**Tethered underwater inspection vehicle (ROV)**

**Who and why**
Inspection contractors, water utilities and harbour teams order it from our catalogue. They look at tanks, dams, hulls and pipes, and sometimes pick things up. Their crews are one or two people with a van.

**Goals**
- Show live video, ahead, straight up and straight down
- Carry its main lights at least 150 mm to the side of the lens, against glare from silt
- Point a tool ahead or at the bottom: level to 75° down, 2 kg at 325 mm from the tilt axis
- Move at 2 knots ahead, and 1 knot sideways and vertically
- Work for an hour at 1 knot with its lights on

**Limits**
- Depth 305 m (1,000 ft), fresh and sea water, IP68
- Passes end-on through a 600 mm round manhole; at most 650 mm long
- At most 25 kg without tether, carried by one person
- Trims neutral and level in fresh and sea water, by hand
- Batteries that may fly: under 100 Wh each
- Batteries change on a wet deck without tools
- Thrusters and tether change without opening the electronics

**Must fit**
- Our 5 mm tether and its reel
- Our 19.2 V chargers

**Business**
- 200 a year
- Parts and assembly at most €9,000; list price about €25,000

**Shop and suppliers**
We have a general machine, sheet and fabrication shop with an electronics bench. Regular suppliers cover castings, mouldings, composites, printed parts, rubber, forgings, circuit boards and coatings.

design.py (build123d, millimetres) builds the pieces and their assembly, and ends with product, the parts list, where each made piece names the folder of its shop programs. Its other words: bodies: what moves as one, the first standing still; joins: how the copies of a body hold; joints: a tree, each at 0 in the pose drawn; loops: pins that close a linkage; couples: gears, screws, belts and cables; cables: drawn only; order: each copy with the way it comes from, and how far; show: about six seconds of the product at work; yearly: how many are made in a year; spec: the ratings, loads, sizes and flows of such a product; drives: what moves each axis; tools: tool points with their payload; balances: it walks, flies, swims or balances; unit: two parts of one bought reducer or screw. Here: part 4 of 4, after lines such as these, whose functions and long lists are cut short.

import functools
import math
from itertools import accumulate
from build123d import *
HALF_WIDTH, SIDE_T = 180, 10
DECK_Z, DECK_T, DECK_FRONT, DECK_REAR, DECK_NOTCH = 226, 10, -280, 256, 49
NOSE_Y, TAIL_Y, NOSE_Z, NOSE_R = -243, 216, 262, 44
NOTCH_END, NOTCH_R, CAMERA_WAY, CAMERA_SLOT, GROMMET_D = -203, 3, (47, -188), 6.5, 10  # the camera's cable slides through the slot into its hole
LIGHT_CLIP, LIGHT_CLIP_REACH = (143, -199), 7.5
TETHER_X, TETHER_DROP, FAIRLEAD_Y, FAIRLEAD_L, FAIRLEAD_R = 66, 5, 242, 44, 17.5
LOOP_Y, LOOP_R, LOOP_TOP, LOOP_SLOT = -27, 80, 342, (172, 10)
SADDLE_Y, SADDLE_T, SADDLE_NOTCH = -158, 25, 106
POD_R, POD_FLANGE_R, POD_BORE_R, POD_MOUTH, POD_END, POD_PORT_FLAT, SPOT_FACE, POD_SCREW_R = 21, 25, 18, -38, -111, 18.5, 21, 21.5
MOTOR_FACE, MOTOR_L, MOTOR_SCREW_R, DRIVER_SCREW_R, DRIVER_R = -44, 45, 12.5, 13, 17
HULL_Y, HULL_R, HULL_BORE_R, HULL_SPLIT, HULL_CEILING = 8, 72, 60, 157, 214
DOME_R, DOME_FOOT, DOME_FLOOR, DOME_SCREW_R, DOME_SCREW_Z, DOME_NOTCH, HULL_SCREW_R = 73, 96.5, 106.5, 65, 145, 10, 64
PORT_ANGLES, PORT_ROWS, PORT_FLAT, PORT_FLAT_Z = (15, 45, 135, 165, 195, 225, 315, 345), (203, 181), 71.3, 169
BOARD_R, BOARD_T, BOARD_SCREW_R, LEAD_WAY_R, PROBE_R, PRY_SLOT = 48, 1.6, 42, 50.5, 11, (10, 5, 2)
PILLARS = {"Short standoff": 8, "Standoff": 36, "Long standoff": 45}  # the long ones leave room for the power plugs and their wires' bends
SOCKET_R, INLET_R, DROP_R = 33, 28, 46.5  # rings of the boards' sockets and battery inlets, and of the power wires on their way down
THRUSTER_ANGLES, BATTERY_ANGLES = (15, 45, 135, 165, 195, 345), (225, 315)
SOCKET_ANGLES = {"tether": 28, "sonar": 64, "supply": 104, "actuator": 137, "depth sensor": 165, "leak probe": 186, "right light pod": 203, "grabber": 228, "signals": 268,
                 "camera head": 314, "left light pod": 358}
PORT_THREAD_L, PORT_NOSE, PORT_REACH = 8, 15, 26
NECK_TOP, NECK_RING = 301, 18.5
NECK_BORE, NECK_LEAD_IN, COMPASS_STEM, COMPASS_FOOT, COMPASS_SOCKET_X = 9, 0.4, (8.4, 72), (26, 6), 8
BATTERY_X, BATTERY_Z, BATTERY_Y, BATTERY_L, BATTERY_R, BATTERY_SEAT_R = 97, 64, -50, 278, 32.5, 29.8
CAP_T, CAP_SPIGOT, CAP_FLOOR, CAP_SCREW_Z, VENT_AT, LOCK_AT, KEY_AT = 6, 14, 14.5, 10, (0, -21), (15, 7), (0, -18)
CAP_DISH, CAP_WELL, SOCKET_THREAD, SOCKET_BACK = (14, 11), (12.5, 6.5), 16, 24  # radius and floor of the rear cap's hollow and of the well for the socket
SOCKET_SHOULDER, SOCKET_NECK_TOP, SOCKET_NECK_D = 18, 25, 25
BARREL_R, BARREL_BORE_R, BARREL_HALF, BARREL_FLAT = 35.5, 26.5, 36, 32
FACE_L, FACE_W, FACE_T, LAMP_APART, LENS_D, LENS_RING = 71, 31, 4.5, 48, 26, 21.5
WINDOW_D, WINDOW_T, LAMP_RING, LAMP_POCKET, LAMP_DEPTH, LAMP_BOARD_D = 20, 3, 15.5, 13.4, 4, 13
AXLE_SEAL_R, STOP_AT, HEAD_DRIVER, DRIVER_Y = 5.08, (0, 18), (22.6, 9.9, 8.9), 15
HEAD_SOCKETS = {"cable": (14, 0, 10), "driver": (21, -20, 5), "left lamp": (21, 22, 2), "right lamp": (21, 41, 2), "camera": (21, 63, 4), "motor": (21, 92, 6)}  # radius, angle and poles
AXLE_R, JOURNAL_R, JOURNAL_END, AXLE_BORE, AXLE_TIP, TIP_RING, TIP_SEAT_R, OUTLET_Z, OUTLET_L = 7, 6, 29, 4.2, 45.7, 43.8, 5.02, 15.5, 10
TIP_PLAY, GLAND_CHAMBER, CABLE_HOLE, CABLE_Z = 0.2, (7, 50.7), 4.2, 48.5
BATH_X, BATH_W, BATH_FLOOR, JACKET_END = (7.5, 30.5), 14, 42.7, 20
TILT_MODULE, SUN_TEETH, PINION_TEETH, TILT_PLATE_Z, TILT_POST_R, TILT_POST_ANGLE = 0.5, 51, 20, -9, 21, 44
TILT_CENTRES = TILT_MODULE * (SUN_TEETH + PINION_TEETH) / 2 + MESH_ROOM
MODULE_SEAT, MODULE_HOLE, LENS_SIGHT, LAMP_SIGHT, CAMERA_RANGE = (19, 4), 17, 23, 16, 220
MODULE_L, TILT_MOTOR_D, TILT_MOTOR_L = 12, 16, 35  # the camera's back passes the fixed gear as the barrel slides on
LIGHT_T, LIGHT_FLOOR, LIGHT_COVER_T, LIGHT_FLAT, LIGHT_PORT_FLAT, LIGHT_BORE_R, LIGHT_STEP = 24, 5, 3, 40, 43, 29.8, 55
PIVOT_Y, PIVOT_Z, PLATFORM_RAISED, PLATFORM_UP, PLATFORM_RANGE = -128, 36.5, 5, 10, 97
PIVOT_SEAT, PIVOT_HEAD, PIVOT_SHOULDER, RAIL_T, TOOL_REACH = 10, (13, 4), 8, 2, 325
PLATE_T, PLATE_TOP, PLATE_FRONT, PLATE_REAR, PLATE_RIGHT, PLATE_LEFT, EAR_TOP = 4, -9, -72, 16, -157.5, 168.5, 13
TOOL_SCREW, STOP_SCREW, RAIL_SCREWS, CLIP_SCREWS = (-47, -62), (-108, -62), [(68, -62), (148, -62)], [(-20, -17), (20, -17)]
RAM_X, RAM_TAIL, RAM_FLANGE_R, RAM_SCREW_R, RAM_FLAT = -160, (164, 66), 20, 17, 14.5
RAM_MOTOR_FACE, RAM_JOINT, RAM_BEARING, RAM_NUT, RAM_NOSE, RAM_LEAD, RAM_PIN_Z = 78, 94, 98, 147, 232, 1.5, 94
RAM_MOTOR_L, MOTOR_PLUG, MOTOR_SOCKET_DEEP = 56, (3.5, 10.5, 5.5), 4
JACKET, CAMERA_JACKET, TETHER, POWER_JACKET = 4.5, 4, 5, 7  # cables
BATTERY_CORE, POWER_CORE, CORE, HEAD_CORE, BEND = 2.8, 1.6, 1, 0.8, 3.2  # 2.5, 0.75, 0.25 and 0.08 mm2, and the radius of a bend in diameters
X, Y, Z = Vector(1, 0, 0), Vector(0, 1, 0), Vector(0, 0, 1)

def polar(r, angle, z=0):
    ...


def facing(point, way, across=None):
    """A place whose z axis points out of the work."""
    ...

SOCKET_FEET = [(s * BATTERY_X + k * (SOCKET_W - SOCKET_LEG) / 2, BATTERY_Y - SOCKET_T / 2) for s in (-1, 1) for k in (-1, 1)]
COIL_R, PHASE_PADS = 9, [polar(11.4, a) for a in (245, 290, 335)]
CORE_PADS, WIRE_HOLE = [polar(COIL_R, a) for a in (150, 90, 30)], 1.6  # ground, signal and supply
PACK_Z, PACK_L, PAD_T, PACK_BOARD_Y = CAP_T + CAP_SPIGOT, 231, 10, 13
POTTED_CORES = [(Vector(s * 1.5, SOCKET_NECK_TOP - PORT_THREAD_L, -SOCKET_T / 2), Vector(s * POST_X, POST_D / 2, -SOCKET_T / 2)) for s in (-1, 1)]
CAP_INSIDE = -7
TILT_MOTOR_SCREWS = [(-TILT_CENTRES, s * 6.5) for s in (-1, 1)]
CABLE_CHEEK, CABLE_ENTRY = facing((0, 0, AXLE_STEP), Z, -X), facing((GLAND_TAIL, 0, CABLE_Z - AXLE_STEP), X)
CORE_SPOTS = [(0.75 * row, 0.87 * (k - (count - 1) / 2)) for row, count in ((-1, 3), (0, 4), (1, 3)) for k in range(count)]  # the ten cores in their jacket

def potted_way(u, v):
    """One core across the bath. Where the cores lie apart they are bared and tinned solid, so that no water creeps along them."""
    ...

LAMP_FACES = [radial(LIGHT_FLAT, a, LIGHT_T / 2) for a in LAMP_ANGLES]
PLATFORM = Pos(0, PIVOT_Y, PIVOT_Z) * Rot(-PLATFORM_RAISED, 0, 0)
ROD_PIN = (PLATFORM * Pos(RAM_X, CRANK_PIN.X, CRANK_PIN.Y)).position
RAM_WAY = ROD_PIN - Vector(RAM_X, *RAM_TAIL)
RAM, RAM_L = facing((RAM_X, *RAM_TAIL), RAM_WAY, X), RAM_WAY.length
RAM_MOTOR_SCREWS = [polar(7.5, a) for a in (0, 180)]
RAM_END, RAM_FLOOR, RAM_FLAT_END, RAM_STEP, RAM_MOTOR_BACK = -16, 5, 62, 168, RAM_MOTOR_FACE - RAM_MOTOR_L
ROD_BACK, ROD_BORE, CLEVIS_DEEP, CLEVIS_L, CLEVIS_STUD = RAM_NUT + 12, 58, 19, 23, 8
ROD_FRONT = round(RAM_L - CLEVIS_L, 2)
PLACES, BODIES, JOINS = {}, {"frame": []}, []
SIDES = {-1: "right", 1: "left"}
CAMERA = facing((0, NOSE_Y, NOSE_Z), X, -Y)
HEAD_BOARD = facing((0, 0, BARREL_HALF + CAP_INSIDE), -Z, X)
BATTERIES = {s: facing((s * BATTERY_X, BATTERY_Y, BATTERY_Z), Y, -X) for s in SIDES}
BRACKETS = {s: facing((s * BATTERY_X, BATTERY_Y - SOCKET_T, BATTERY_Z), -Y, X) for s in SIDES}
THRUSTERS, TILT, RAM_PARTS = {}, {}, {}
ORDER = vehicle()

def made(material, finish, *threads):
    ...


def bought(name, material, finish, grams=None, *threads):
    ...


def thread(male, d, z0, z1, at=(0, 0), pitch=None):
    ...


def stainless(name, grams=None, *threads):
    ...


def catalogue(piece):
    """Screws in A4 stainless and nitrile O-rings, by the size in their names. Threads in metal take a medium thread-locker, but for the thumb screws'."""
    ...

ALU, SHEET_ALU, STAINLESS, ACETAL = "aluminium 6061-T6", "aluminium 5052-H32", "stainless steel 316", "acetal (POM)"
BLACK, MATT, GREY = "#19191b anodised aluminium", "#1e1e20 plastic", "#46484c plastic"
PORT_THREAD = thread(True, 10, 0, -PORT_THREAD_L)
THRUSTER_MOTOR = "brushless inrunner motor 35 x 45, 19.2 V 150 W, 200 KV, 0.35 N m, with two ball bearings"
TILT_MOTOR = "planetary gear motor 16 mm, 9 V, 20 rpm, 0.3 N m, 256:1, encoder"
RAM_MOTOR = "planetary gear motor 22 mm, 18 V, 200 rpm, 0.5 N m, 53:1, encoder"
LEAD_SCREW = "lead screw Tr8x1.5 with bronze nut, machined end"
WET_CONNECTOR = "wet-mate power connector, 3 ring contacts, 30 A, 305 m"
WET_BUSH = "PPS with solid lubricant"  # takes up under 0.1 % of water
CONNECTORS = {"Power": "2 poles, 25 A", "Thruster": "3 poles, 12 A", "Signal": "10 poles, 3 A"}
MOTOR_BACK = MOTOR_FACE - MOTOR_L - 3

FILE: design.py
MADE = {
    **{name: made(ALU, BLACK) for name in ("Left side plate", "Right side plate", "Deck", "Thruster pod", "Motor plate", "Battery tube",
            "Battery rear cap", "Camera barrel", "Camera end cap", "Face plate", "Light pod", "Light cover", "Actuator housing", "Actuator bulkhead", "Actuator foot", "Stop sleeve")},
    **{name: made(STAINLESS, "stainless steel") for name in ("Trim plate", "Rear trim plate", "Camera axle", "Camera cheek", "Cable cheek", "Propeller pin", "Lamp bezel", "Tool rail",
            "Actuator yoke", "Yoke plate", "Nut plate", "Screw coupler")},
    **{name: made("PA6-GF30", MATT) for name in ("Side duct", "Lift duct", "Guard", "Right hand propeller", "Left hand propeller")},
    **{name: made("FR4", "green plastic") for name in ("Thruster board", "Power board", "Control board", "Compass board", "Head board", "Lamp board")},
    **{name: made(SHEET_ALU, "aluminium") for name in ("Bottom plate", "Tool plate", "Tilt motor plate")},
    **{name: made("foam", "#262626 foam") for name in ("Left float core", "Right float core", "Saddle float", "Belly float")},
    "Cell pad": made("foam", "#262626 foam"),  # soft, in the dry
    "Thermal pad": made("silicone", "#8fa3b8 rubber"),
    **{name: made(ACETAL, MATT) for name in ("Separating can", "Housing dome", "Battery cradle", "Tool dog", "Float knob", "Tether fairlead")},
    **{name: made("brass C360", "brass") for name in ("Fixed gear", "Tilt pinion")},
    "Pod lamp board": made("FR4", "white plastic"),
    "Shell": made("ABS", "#2c2d30 plastic"),
    "Socket bracket": made("PVC", GREY),  # rigid; the potting bonds to it
    "Crank": made(ALU, "aluminium"),
    "Lamp window": made("acrylic", "clear"),
    "Magnet carrier": made("free-cutting steel 11SMnPb30", "zinc steel"),
    "Electronics housing": made(ALU, BLACK, thread(False, 16, DECK_Z, HULL_CEILING)),
    "Battery front cap": made(ALU, BLACK, thread(False, SOCKET_THREAD, CAP_WELL[1], CAP_FLOOR)),
    "Sensor neck": made(ALU, BLACK, thread(True, 16, HULL_CEILING, DECK_Z - 3)),
    "Actuator tube": made(ALU, BLACK, thread(False, 20, RAM_NOSE - 6, RAM_NOSE - 16)),
    "Actuator nose": made(ACETAL, GREY, thread(True, 20, RAM_NOSE - 14, RAM_NOSE - 7.8)),
    "Actuator rod": made(STAINLESS, "stainless steel", thread(True, 12, ROD_BACK, ROD_BACK + 9), thread(False, 6, ROD_FRONT, ROD_FRONT - CLEVIS_STUD - 1.5)),
    "Rod clevis": made(STAINLESS, "stainless steel", thread(True, 6, ROD_FRONT - CLEVIS_STUD, ROD_FRONT - 2)),
}

BOUGHT = {
    "Thruster motor": bought(THRUSTER_MOTOR, "steel", "blackened steel", 150, *(thread(False, 3, MOTOR_FACE, MOTOR_FACE - 5, (s * MOTOR_SCREW_R, 0)) for s in SIDES),
                             *(thread(False, 2.5, MOTOR_BACK, MOTOR_BACK + 6, (s * DRIVER_SCREW_R, 0)) for s in SIDES)),
    "Thruster rotor": bought(THRUSTER_MOTOR, "steel", "steel", 60),
    "Inner magnet ring": bought("ring magnet 24.5 x 18 x 16, 8 poles, neodymium", "neodymium", "nickel", 26),
    "Outer magnet ring": bought("ring magnet 39 x 32 x 16, 8 poles, neodymium, sealed in epoxy", "neodymium", "black plastic", 44),
    "Propeller bush": bought("flanged plain bush 6 x 8 x 6, flange 12, plastic", WET_BUSH, "dark grey plastic", 0.3),
    "Crank bush": bought("plain bush 4 x 6 x 5, plastic", WET_BUSH, "dark grey plastic", 0.12),
    "Camera bush": bought("flanged plain bush 12 x 14 x 7, flange 18, plastic", WET_BUSH, "dark grey plastic", 0.55),
    "Pivot bush": bought("flanged plain bush 8 x 10 x 7, flange 15, plastic", WET_BUSH, "dark grey plastic", 0.4),
    "Tail bush": bought("flanged plain bush 6 x 8 x 3, flange 12, plastic", WET_BUSH, "dark grey plastic", 0.17),
    "Thrust washer": stainless("shim washer DIN 988 6 x 12 x 1, A4", 0.7),
    "Pivot pin": stainless("low-head shoulder screw 8 x 8, M5, A4", 7, thread(True, 5, -PIVOT_SHOULDER, -PIVOT_SHOULDER - 11)),
    "Tail pin": stainless("shoulder screw 6 x 4, M4, A4", 3, thread(True, 4, -4, -9.3)),
    "Rod pin": stainless("shoulder screw 4 x 10, M3, A4", 2, thread(True, 3, -10, -15)),
    "Trim screw M5x25": stainless("knurled thumb screw M5 x 25, head 12 x 10", 12.3, thread(True, 5, 0, -25)),
    "Trim screw M5x20": stainless("knurled thumb screw M5 x 20, head 12 x 10", 11.5, thread(True, 5, 0, -20)),
    "Battery screw": stainless("knurled thumb screw M4 x 31, head 11 x 7", 8, thread(True, 4, 0, -31)),
    "Tool thumb screw": stainless("knurled thumb screw M4 x 19, with collar, head 16 x 8", 16, thread(True, 4, 0, -19)),
    "Float stud": stainless("ROD M6x100"),
    "Coupler pin": stainless("ISO2338 2x10"),
    "Battery dowel": stainless("ISO2338 4x28"),
    "Clinch nut": stainless("self-clinching lock nut M4, A4", 1.5, thread(False, 4, -3, 4)),
    "Anode": bought("zinc disc anode 28 x 8, hole 4.5", "zinc", "zinc", 34),
    **{name: bought(f"board pillar M3 x {length}, male and female, brass", "brass", "brass", length / 5, thread(True, 3, 0, -6), thread(False, 3, length, max(length - 8, 2)))
       for name, length in PILLARS.items()},
    **{f"{use} port": bought(f"underwater bulkhead connector M10x1 with face seal, {poles}, 305 m", "aluminium", BLACK, 9, PORT_THREAD, thread(True, 12, PORT_NOSE, 5))
       for use, poles in CONNECTORS.items()},
    **{f"{use} cable plug": bought(f"underwater cable plug with locking sleeve, {poles}, 305 m", "polyurethane", MATT, 6, thread(False, 12, 7, PORT_NOSE))
       for use, poles in CONNECTORS.items()},
    **{name: bought(f"potted cable penetrator M10x1 with face seal and boot, for {d} mm cable, 305 m", "aluminium", BLACK, grams, PORT_THREAD)
       for name, d, grams in (("Pod penetrator", JACKET, 12), ("Battery penetrator", POWER_JACKET, 8))},
    "Penetrator": bought("cable penetrator M10x1 with face seal and moulded boot, 305 m", "aluminium", BLACK, 8, PORT_THREAD),
    "Port plug": stainless("blanking plug M10x1 with face seal, head 18", 14, PORT_THREAD),
    "Vent plug": stainless("pressure relief plug M10x1 with face seal, head 14", 10, PORT_THREAD),
    "Vacuum port": bought("vacuum test port M10x1 x 20 with face seal, head 31", "aluminium", BLACK, 12, thread(True, 10, 0, -20), thread(False, 6, 3, -5)),
    "Vacuum plug": bought("screw plug M6 x 6 with face seal, head 12", "aluminium", BLACK, 1, thread(True, 6, 0, -6)),
    "Bulkhead nut": bought("bulkhead nut M10x1, 16 across flats", "aluminium", BLACK, 3, thread(False, 10, 0, 8)),
    "Leak probe": bought("ring leak probe 10.3 x 26 x 1.6 with two electrodes and a lead, 3.3 V", "epoxy", "black plastic", 1.5),
    "Depth sensor": stainless("pressure sensor M10x1, 0 to 40 bar, I2C, 3.3 V, with a flat lead and 4-pole plug", 12, PORT_THREAD),
    "Carrying loop": bought("coated wire rope 4 mm with swaged M5 studs", STAINLESS, "black plastic", 36, *(thread(True, 5, 0, -17, (s * LOOP_R, 0)) for s in SIDES)),
    "Deck grommet": bought("split sleeve grommet 6 x 10 x 11, flange 13", "rubber EPDM", "black rubber", 0.7),
    "Tether grip": stainless("wire mesh cable grip for 4 to 6 mm, 1.5 kN, with M5 eye", 9),
    "Junction clip": stainless("half saddle clip 22 mm, M4", 6),
    "Cable clip": bought("half saddle clip 5 mm, M3, nylon", "PA6", "black plastic", 0.3),
    "Tool junction": bought("moulded cable tee for two tools, 6 poles, 3 A, 305 m", "polyurethane", MATT, 48),
    "Cell pack": bought("LiFePO4 battery pack 6S3P 18650, 19.2 V 4.8 Ah 92 Wh, 20 A, with protection board, enable input, fuse and thermistor", "lithium cells", "blue plastic", 800),
    "Battery plug": bought(WET_CONNECTOR + ", plug M10x1 with face seal and solder posts", "brass and rubber", "black rubber", 14, PORT_THREAD),
    "Battery socket": bought(WET_CONNECTOR + ", self-closing socket M16x1.5 with face seal", "brass and rubber", "black rubber", 18,
                             thread(True, SOCKET_THREAD, 0, CAP_WELL[1] - CAP_FLOOR)),
    "Battery potting": bought("potting resin for cable joints", "polyurethane", GREY, 10),
    "Camera module": bought("camera module 1080p with 2.7 mm lens, barrel 19 mm, 9 to 24 V 1.5 W, with lead and 4-pole plug", "aluminium and glass", "black plastic", 10),
    "Lens cover": bought("sapphire window 26 x 3", "glass", "clear", 6.3),
    "Lamp driver": bought("potted constant-current lamp driver, 16 to 24 V in, 1.8 A out, dimmable, folds back from 60 C", "epoxy", "black plastic", 18),
    "Head lamp driver": bought("potted constant-current lamp driver 22.6 x 9.9 x 8.9, 9 to 36 V in, 0.7 A out, dimmable, with five leads", "epoxy", "black plastic", 4),
    "Cable potting": bought("potting resin for cable joints", "polyurethane", "black plastic", 3),
    "Camera stop": stainless("shoulder screw 5 x 4, M4, A4", 2.5, thread(True, 4, -4, -9)),
    "Axle screw": stainless("flanged button screw ISO 7380-2 M4 x 6, A4", 1.4, thread(True, 4, 0, -6)),
    "Tilt motor": bought(TILT_MOTOR, "steel", "steel", 34, *(thread(False, 2, 0, -4.5, (0, y)) for _, y in TILT_MOTOR_SCREWS)),
    "Tilt motor shaft": bought(TILT_MOTOR, "steel", "steel", 1),
    "Actuator motor": bought(RAM_MOTOR, "steel", "steel", 110, *(thread(False, 2, 0, -4.5, (p.X, 0)) for p in RAM_MOTOR_SCREWS)),
    "Actuator motor shaft": bought(RAM_MOTOR, "steel", "steel", 2),
    "Motor plug": bought("keyed wire plug, 6 poles, pitch 1.5, 2 A", "PA6", "white plastic", 0.2),
    "Lead screw": stainless(LEAD_SCREW, 40),
    "Lead nut": bought(LEAD_SCREW, "bronze", "bronze", 30, thread(False, 12, ROD_BACK + 8, ROD_BACK)),
    "Bearing inner ring": {"bought": "BEARING 608"},
    "Bearing outer ring": {"bought": "BEARING 608"},
}

# Electrics
# Two 6S3P packs of 19.2 V and 20 A, each with its own fuse and protection; a pack's socket is off until the plug's third ring shorts its enable line.
# On the power board each passes a gauge (volts and amps, I2C) and an ideal diode, so that neither charges the other and a bare plug is dead.
# The processor shows the charge, and scales the throttles to 20 A a pack.
# The switch on the pilot's controller closes the tether's wake pair, and that turns on:
#   LOGIC, 1 A fuse: 3.3 V for processor, attitude sensor, compass, depth sensor, leak probe, both RS-485 links, the sonar's Ethernet modem and the encoders.
#   AUX, 10 A fuse: the light pods (1.1 A each), camera and head lamps (0.5 A), sonar (1 A) and grabber (2 A), each behind its own resetting fuse and switch.
# ARM drops out on the pilot's stop, a leak or a lost link; it turns on:
#   Six thruster outlets with 10 A fuses. Each pod's three-phase driver measures its current, holds it to 8 A and reports it on the signal core.
#   DRIVES, 3 A fuse: the actuator's H-bridge (limited to 1 A) and, by 9 V, the tilt motor's (0.24 A). The grabber's switch follows ARM too.
# The compass and the depth sensor share one lead from the neck. In the camera head one board joins the cable's ten cores to motor, camera, lamp driver and lamps.
# No axis has a brake: the lead screw locks itself, and the camera's gearing and seals hold its head.
LEAD, LOOM = 2, 2.5  # bundles of two to four thin cores, and of up to eight
PORT_OUT, UNDER_DECK, CROSSED = 114, DECK_Z - 2.7, (15, 345)
POWER_FACE = HULL_CEILING - PILLARS["Short standoff"] - BOARD_T
CONTROL_FACE = POWER_FACE - PILLARS["Long standoff"] - BOARD_T
PLUGS = {"PH": (2, 8), "VH": (3.96, 16.5), "XT60": (7.2, 26)}  # pitch, and height when mated


def cable(d, *legs, finish="black rubber"):
    """Each leg is a body and the corners of the cable's way on it; the corners are rounded to a little over three diameters."""
    through = []
    for body, *corners in legs:
        corners = [Vector(c) for c in corners]
        ways = [(b - a).normalized() for a, b in zip(corners, corners[1:])]
        spots = [(corners[0], ways[0])]
        for corner, a, b in zip(corners[1:], ways, ways[1:]):
            reach = BEND * d * math.tan(math.radians(a.get_angle(b)) / 2)
            spots += [(corner - a * reach, a), (corner + b * reach, b)]
        for spot, way in [*spots, (corners[-1], ways[-1])]:
            if not through or (spot - Vector(*through[-1][1])).length > 0.3 * d:
                through.append([body, [round(v, 2) for v in spot], [round(v, 3) for v in way]])
    return {"d": d, "finish": finish, "through": through}


def local(place, *spots):
    return [(place * Pos(*spot)).position for spot in spots]


def in_housing(r, angle, z, aside=0):
    return polar(r, angle, z) + polar(aside, angle + 90) + Y * HULL_Y


def outside(angle, row, *corners, d=JACKET, finish="black rubber", then=(), out=PORT_OUT):
    """A jacketed cable from its plug on the housing."""
    return cable(d, ("frame", *(in_housing(r, angle, PORT_ROWS[row]) for r in (PORT_FLAT + PORT_REACH, out)), *corners), *then, finish=finish)


def thruster_cable(name, angle, *corners):
    return outside(angle, int(angle in CROSSED), *corners, *local(THRUSTERS[name][0], (0, POD_PORT_FLAT + 37.5, POD_END), (0, POD_PORT_FLAT - 8, POD_END)))


def lead(d, *corners):
    return cable(d, ("frame", *corners), finish="red rubber")


def power_cores(angle, row, plug, r, cores):
    """From a port, down and round, and up into the upright plug on the power board; cores are each one's size and its place across the port."""
    (pitch, high), z = PLUGS[plug], PORT_ROWS[row]
    low = z if row else POWER_FACE - high - 3.5 * cores[0][0]
    for k, (d, across) in enumerate(cores):
        pin = pitch * (k - (len(cores) - 1) / 2)
        drop = [] if row else [in_housing(DROP_R, angle, z, across), in_housing(DROP_R, angle, low, pin)]
        yield lead(d, in_housing(PORT_FLAT - PORT_THREAD_L, angle, z, across), *drop, *(in_housing(r, angle, h, pin) for h in (low, POWER_FACE)))


def round_the_rim(socket, d=LOOM, plug="PH", aside=0):
    """Past the control board's rim, and up into a socket that faces the open dome."""
    angle, low = SOCKET_ANGLES[socket], CONTROL_FACE - PLUGS[plug][1] - 3.3 * d
    return [in_housing(r, angle, z, aside) for r, z in ((LEAD_WAY_R - aside ** 2 / 100, CONTROL_FACE - 2), (SOCKET_R + 6.8 * d, low), (SOCKET_R, low), (SOCKET_R, CONTROL_FACE))]


def signal_lead(socket, angle, row, aside=0):
    return lead(LOOM, *(in_housing(r, angle, PORT_ROWS[row], aside) for r in (PORT_FLAT - PORT_THREAD_L, LEAD_WAY_R)), *round_the_rim(socket, aside=aside))


def board_link(socket, d, plug, aside):
    way = ((SOCKET_R, POWER_FACE), (SOCKET_R, PORT_ROWS[1]), (LEAD_WAY_R, PORT_ROWS[1]))
    return lead(d, *(in_housing(r, SOCKET_ANGLES[socket], z, aside) for r, z in way), *round_the_rim(socket, d, plug, aside))


def pod_leads(place):
    """The three cores lie in a coil, long enough to be soldered with the pod drawn off."""
    for k, (d, pad) in enumerate(zip((POWER_CORE, CORE, POWER_CORE), CORE_PADS)):
        z = POD_END + 1.35 * (1 - k)
        coil = [polar(COIL_R, 90 + 60 * n, z + 0.73 * n) for n in range(15 + k)]
        yield lead(d, *local(place, (0, POD_PORT_FLAT - 6, z), *coil, (pad.X, -pad.Y, MOTOR_BACK - BOARD_T)))
    for pad in PHASE_PADS:
        yield cable(POWER_CORE, ("frame", *local(place, (pad.X, -pad.Y, MOTOR_BACK), (pad.X, -pad.Y, MOTOR_BACK + 3))), finish="blue rubber")


def head_cores(socket, *corners, across=None):
    """Each core's corners in the head, down into its pin of a socket on the head board; across is how they lie side by side where they start."""
    r, angle, poles = HEAD_SOCKETS[socket]
    for k in range(poles):
        aside = k - (poles - 1) / 2
        pin, beside = polar(r, angle) + polar(aside, angle + 90), [] if across is None else [across * aside] * 2
        way = [Vector(c) + shift for c, shift in zip(corners, beside + [Vector(1, 1, 1) * aside / 2] * len(corners))]
        yield local(CAMERA, *way, *local(HEAD_BOARD, pin + Z * (HEAD_BOARD.position.Z - way[-1].Z), pin + Z * BOARD_T))


def head_lead(socket, across, *corners):
    return [cable(HEAD_CORE, ("camera", *way), finish="red rubber") for way in head_cores(socket, *corners, across=across)]


def camera_cores():
    """Ten cores from the jacket's end through the potting and the hollow axle, then in a free loop to the board in the turning head."""
    for (u, v), loop in zip(CORE_SPOTS, head_cores("cable", (5, 15, 13), (14, 16, 12))):
        way = [*local(CABLE_CHEEK, *potted_way(u, v)[:-1]), (u, -v, CABLE_Z + u), (u, -v, OUTLET_Z + u), (AXLE_R, -v, OUTLET_Z + u)]
        yield cable(HEAD_CORE, ("frame", *local(CAMERA, *way)), ("camera", *loop), finish="red rubber")


def actuator_cores():
    """Six cores for motor and encoder, in a coil that is long enough to be plugged in with the housing drawn off."""
    for k in range(6):
        start, z, pin = polar(1.2, 60 * k), RAM_FLOOR + 3 + 0.9 * (k // 2), Y * 1.5 * (k - 2.5)
        coil = [polar(9.5 + k % 2 - 2 * (n == 19), 45 * n - 90, z + 0.34 * n) for n in range(20)]
        plug = [pin + Z * h for h in (coil[-1].Z, RAM_MOTOR_BACK + MOTOR_SOCKET_DEEP - MOTOR_PLUG[2])]
        yield cable(HEAD_CORE, ("actuator", *local(RAM, start + Z * RAM_FLOOR, start + Z * z, *coil, *plug)), finish="red rubber")


def light_leads(side):
    pod = facing((side * HALF_WIDTH, NOSE_Y, NOSE_Z), X * side, -Y)
    return [lead(LEAD, *local(pod * face, (0, 0, 20 - LIGHT_FLAT), (0, 0, -WINDOW_T - LAMP_DEPTH))) for face in LAMP_FACES]


LIGHT_X, BOOT_Y = HALF_WIDTH + LIGHT_T / 2, NOSE_Y + LIGHT_PORT_FLAT + 37
JUNCTION_Z = PLATE_TOP + 11
DRIVER_Z, LAMP_X, MODULE_X = BARREL_HALF + CAP_INSIDE - HEAD_DRIVER[2], BARREL_FLAT - LAMP_DEPTH, BARREL_FLAT - MODULE_SEAT[1] - MODULE_L
ENCODER = Vector(-TILT_CENTRES, 0, TILT_PLATE_Z + TILT_MOTOR_L - 1)
COMPASS_Z, COMPASS_FACE = HULL_CEILING - COMPASS_FOOT[1] / 2, HULL_Y + BOARD_T / 2
CABLES = [
    *(thruster_cable(name, angle) for name, angle in (("front left", 345), ("rear left", 15), ("rear right", 165), ("front right", 195))),
    thruster_cable("rear lift", 135, (-64, 122, 158), (-26, 146, 151)),
    thruster_cable("front lift", 45, (100, 70, 146), (80, -50, 146), (40, -81, 151)),
    *(outside(angle, 0, (s * BATTERY_X, SOCKET_FEET[0][1], 150), (s * BATTERY_X, SOCKET_FEET[0][1], BATTERY_Z + SOCKET_NECK_TOP - PORT_THREAD_L), d=POWER_JACKET, out=123)
      for s, angle in zip(SIDES, BATTERY_ANGLES)),
    outside(15, 0, (100, 75, 212.5), (TETHER_X, 135, 212.5), (TETHER_X, 150, 212.5), (TETHER_X, 172, DECK_Z - TETHER_DROP), (TETHER_X, 300, DECK_Z - TETHER_DROP), d=TETHER, finish="yellow rubber"),
    outside(345, 0, (SADDLE_NOTCH, -62, UNDER_DECK), (SADDLE_NOTCH, LIGHT_CLIP[1], UNDER_DECK), (156, LIGHT_CLIP[1], UNDER_DECK), (169, -190, 200), (151, -153, 191),
            (LIGHT_X, -120, 191), (LIGHT_X, BOOT_Y, NOSE_Z),
            (LIGHT_X, NOSE_Y + 20, NOSE_Z), finish="yellow rubber"),
    outside(195, 1, (-135, -105, 205), (-LIGHT_X, -122, 205), (-LIGHT_X, BOOT_Y, NOSE_Z), (-LIGHT_X, NOSE_Y + 20, NOSE_Z)),
    outside(315, 1, (46, -100, 215), (CAMERA_WAY[0], CAMERA_WAY[1], 215), (CABLE_Z, CAMERA_WAY[1], NOSE_Z), (CABLE_Z, NOSE_Y + JACKET_END, NOSE_Z), d=CAMERA_JACKET),
    outside(135, 1, (-112, 100, 125), (-138, 150, 98), (-138, 219, 95), (-150, 219, 81), then=[("actuator", *local(RAM, (0, 0, RAM_END - 21), (0, 0, RAM_FLOOR)))]),
    outside(225, 1, (-66, -72, 128), (-19, -115, 92), (-19, -162, 53), (-64, -162, 50), (-64, PIVOT_Y, PIVOT_Z + JUNCTION_Z),
            (-47.5, PIVOT_Y, PIVOT_Z + JUNCTION_Z), d=TETHER, out=120,
            then=[("platform", *local(PLATFORM, (-46, 0, JUNCTION_Z), (-45.9, 0, JUNCTION_Z)))]),
    outside(45, 1, (70, 98, 108), (10, 70, 92), (8, -10, 80), out=116, then=[("platform", *local(PLATFORM, (2, 22, 27), (0, 3, 22)))]),
    *(core for angle in THRUSTER_ANGLES for core in power_cores(angle, int(angle in CROSSED), "VH", SOCKET_R, ((POWER_CORE, -1.6), (POWER_CORE, 0.1), (CORE, 1.5)))),
    *(core for angle in BATTERY_ANGLES for core in power_cores(angle, 0, "XT60", INLET_R, ((BATTERY_CORE, -1.5), (BATTERY_CORE, 1.5)))),
    *(signal_lead(*way) for way in (("tether", 15, 0), ("left light pod", 345, 0), ("sonar", 45, 1), ("actuator", 135, 1), ("right light pod", 195, 1), ("grabber", 225, 1),
                                    ("camera head", 315, 1, -1.3), ("camera head", 315, 1, 1.3))),
    *(board_link("supply", POWER_CORE, "VH", PLUGS["VH"][0] * (k - 1.5)) for k in range(4)),
    *(board_link("signals", LOOM, "PH", aside) for aside in (-3, 3)),
    lead(CORE, (0, HULL_Y + 3, NECK_TOP - PORT_THREAD_L), *((x, COMPASS_FACE + y, COMPASS_Z) for x, y in ((0, 2.2), (0, 13), (COMPASS_SOCKET_X, 13), (COMPASS_SOCKET_X, 0)))),
    *(lead(LEAD, *((-COMPASS_SOCKET_X - pair, COMPASS_FACE + y, COMPASS_Z) for y in (0, 13 - pair)), in_housing(LEAD_WAY_R, SOCKET_ANGLES["depth sensor"] - 15, COMPASS_Z, pair),
           *round_the_rim("depth sensor", aside=pair)) for pair in (-1.1, 1.1)),  # a pair for the supply and one for the bus
    lead(LEAD, *(in_housing(r, SOCKET_ANGLES["leak probe"] + turn, z) for r, turn, z in (  # a loop that lets it be plugged in with the dome off
        (PROBE_R, 0, DOME_FLOOR + BOARD_T), (PROBE_R, 0, 120), *((26, 60 * k, 121 + k) for k in range(1, 6)), (SOCKET_R, 0, 134), (SOCKET_R, 0, CONTROL_FACE)))),
    *(core for place, _ in THRUSTERS.values() for core in pod_leads(place)),
    *(lead(BATTERY_CORE, *local(BRACKETS[s], *way)) for s in SIDES for way in POTTED_CORES),
    *(lead(d, *local(BATTERIES[s], (x, 0, SOCKET_BACK), (x, 0, SOCKET_BACK + 10), (x, PACK_BOARD_Y, SOCKET_BACK + 10)))
      for s in SIDES for d, x in ((BATTERY_CORE, -3), (CORE, 0), (BATTERY_CORE, 3))),
    *actuator_cores(),
    *(core for s in SIDES for core in light_leads(s)),
    *camera_cores(),
    *head_lead("motor", Z * 0.85, ENCODER + polar(TILT_MOTOR_D / 2 - 1.5, -50), ENCODER + polar(16, -50), (-7, -13, 15)),
    *head_lead("driver", Y * 0.85, (6, DRIVER_Y, DRIVER_Z), (6, DRIVER_Y, 16.5)),
    *head_lead("camera", Y * 0.85, (MODULE_X, 0, 0), (11.5, 0, 0), (10, -14, -3), (-5, -18, -3), (-5, -19, 8)),
    *head_lead("left lamp", Y * 2.8, (LAMP_X, 0, LAMP_APART / 2), (24.5, 0, LAMP_APART / 2), (24, -2, 13), (20, -12, 12), (19, -13, 2), (13, -10, 2), (13, -10, 12)),
    *head_lead("right lamp", Y * 2.8, (LAMP_X, 0, -LAMP_APART / 2), (24, 0, -LAMP_APART / 2), (18, -15, -20), (16, -17, -5), (0, -23, -5), (0, -23, 5)),
]

RAM_AXIS = list(RAM_WAY.normalized())
PLATFORM_LIMITS = [PLATFORM_RAISED - PLATFORM_UP, PLATFORM_RAISED - PLATFORM_UP + PLATFORM_RANGE]

product = {
    "name": "Deep Trekker PIVOT inspection ROV",
    "yearly": 200,
    "pieces": {name: {"folder": name.lower().replace(" ", "_"), **MADE[name]} if name in MADE else BOUGHT.get(name) or catalogue(name) for name in PLACES},
    "bodies": BODIES,
    "joins": JOINS,
    "joints": [
        *({"name": name, "type": "hinge", "on": "frame", "moves": f"{name} propeller", "at": list(place.position), "axis": list(Plane(place).z_dir)} for name,
                (place, _) in THRUSTERS.items()),
        {"name": "camera tilt", "type": "hinge", "on": "frame", "moves": "camera", "at": [0, NOSE_Y, NOSE_Z], "axis": [1, 0, 0], "range": [-CAMERA_RANGE / 2, CAMERA_RANGE / 2]},
        {"name": "tilt pinion", "type": "hinge", "on": "camera", "moves": "tilt pinion", "at": [0, NOSE_Y + TILT_CENTRES, NOSE_Z], "axis": [1, 0, 0]},
        {"name": "platform tilt", "type": "hinge", "on": "frame", "moves": "platform", "at": [0, PIVOT_Y, PIVOT_Z], "axis": [1, 0, 0], "range": PLATFORM_LIMITS},
        {"name": "actuator swing", "type": "hinge", "on": "frame", "moves": "actuator", "at": [RAM_X, *RAM_TAIL], "axis": [1, 0, 0]},
        {"name": "actuator stroke", "type": "slide", "on": "actuator", "moves": "rod", "at": list(ROD_PIN), "axis": RAM_AXIS},
        {"name": "lead screw", "type": "hinge", "on": "actuator", "moves": "lead screw", "at": [RAM_X, *RAM_TAIL], "axis": RAM_AXIS},
    ],
    "loops": [{"between": ["rod", "platform"], "at": list(ROD_PIN), "axis": [1, 0, 0]}],

    "couples": [
        {"follows": "tilt pinion", "drive": "camera tilt", "ratio": SUN_TEETH / PINION_TEETH, "between": [TILT["pinion"], TILT["gear"]]},
        {"follows": "lead screw", "drive": "actuator stroke", "ratio": -360 / RAM_LEAD, "between": ["Lead screw-1", "Lead nut-1"], "unit": True},
    ],
    "drives": [
        *({"joint": name, "by": motor, "rated": 0.35, "peak": 0.38, "speed": 19800} for name, (_, motor) in THRUSTERS.items()),
        {"joint": "camera tilt", "by": TILT["motor"], "rated": 0.65, "peak": 1.2, "speed": 47},
        # The driver's 1 A limit gives 0.5 N m on the screw and 690 N on the crank's shortest lever of 21.8 mm: 15 N m, or 12 with a dry thread
        {"joint": "platform tilt", "by": RAM_PARTS["motor"], "rated": 12, "peak": 12, "speed": 9},
    ],
    "tools": [{"on": "Tool plate-1", "at": list((PLATFORM * Pos(TOOL_SCREW[0], -TOOL_REACH, 0)).position), "payload_kg": 2}],
    "balances": True,  # it swims: the platform swings below the skids only in the water
    "cables": CABLES,
    "order": ORDER,
    "show": [
        {"move": {"camera tilt": -80, "front lift": 1080, "rear lift": -1080}, "seconds": 1.5},
        {"light": True, "seconds": 0.3},
        {"move": {"camera tilt": 70, "platform tilt": 80, "front left": 1440, "front right": -1440, "rear left": 1440, "rear right": -1440}, "seconds": 2.2},
        {"move": {"camera tilt": 0, "platform tilt": 0, "front lift": 2520, "rear lift": -2520, "front left": 2880, "front right": -2880, "rear left": 2880,
        "rear right": -2880}, "seconds": 2},
    ],
    "spec": {"grams": 22350, "size": [None, 576, None], "volts": 19.2, "ip": 68},
}
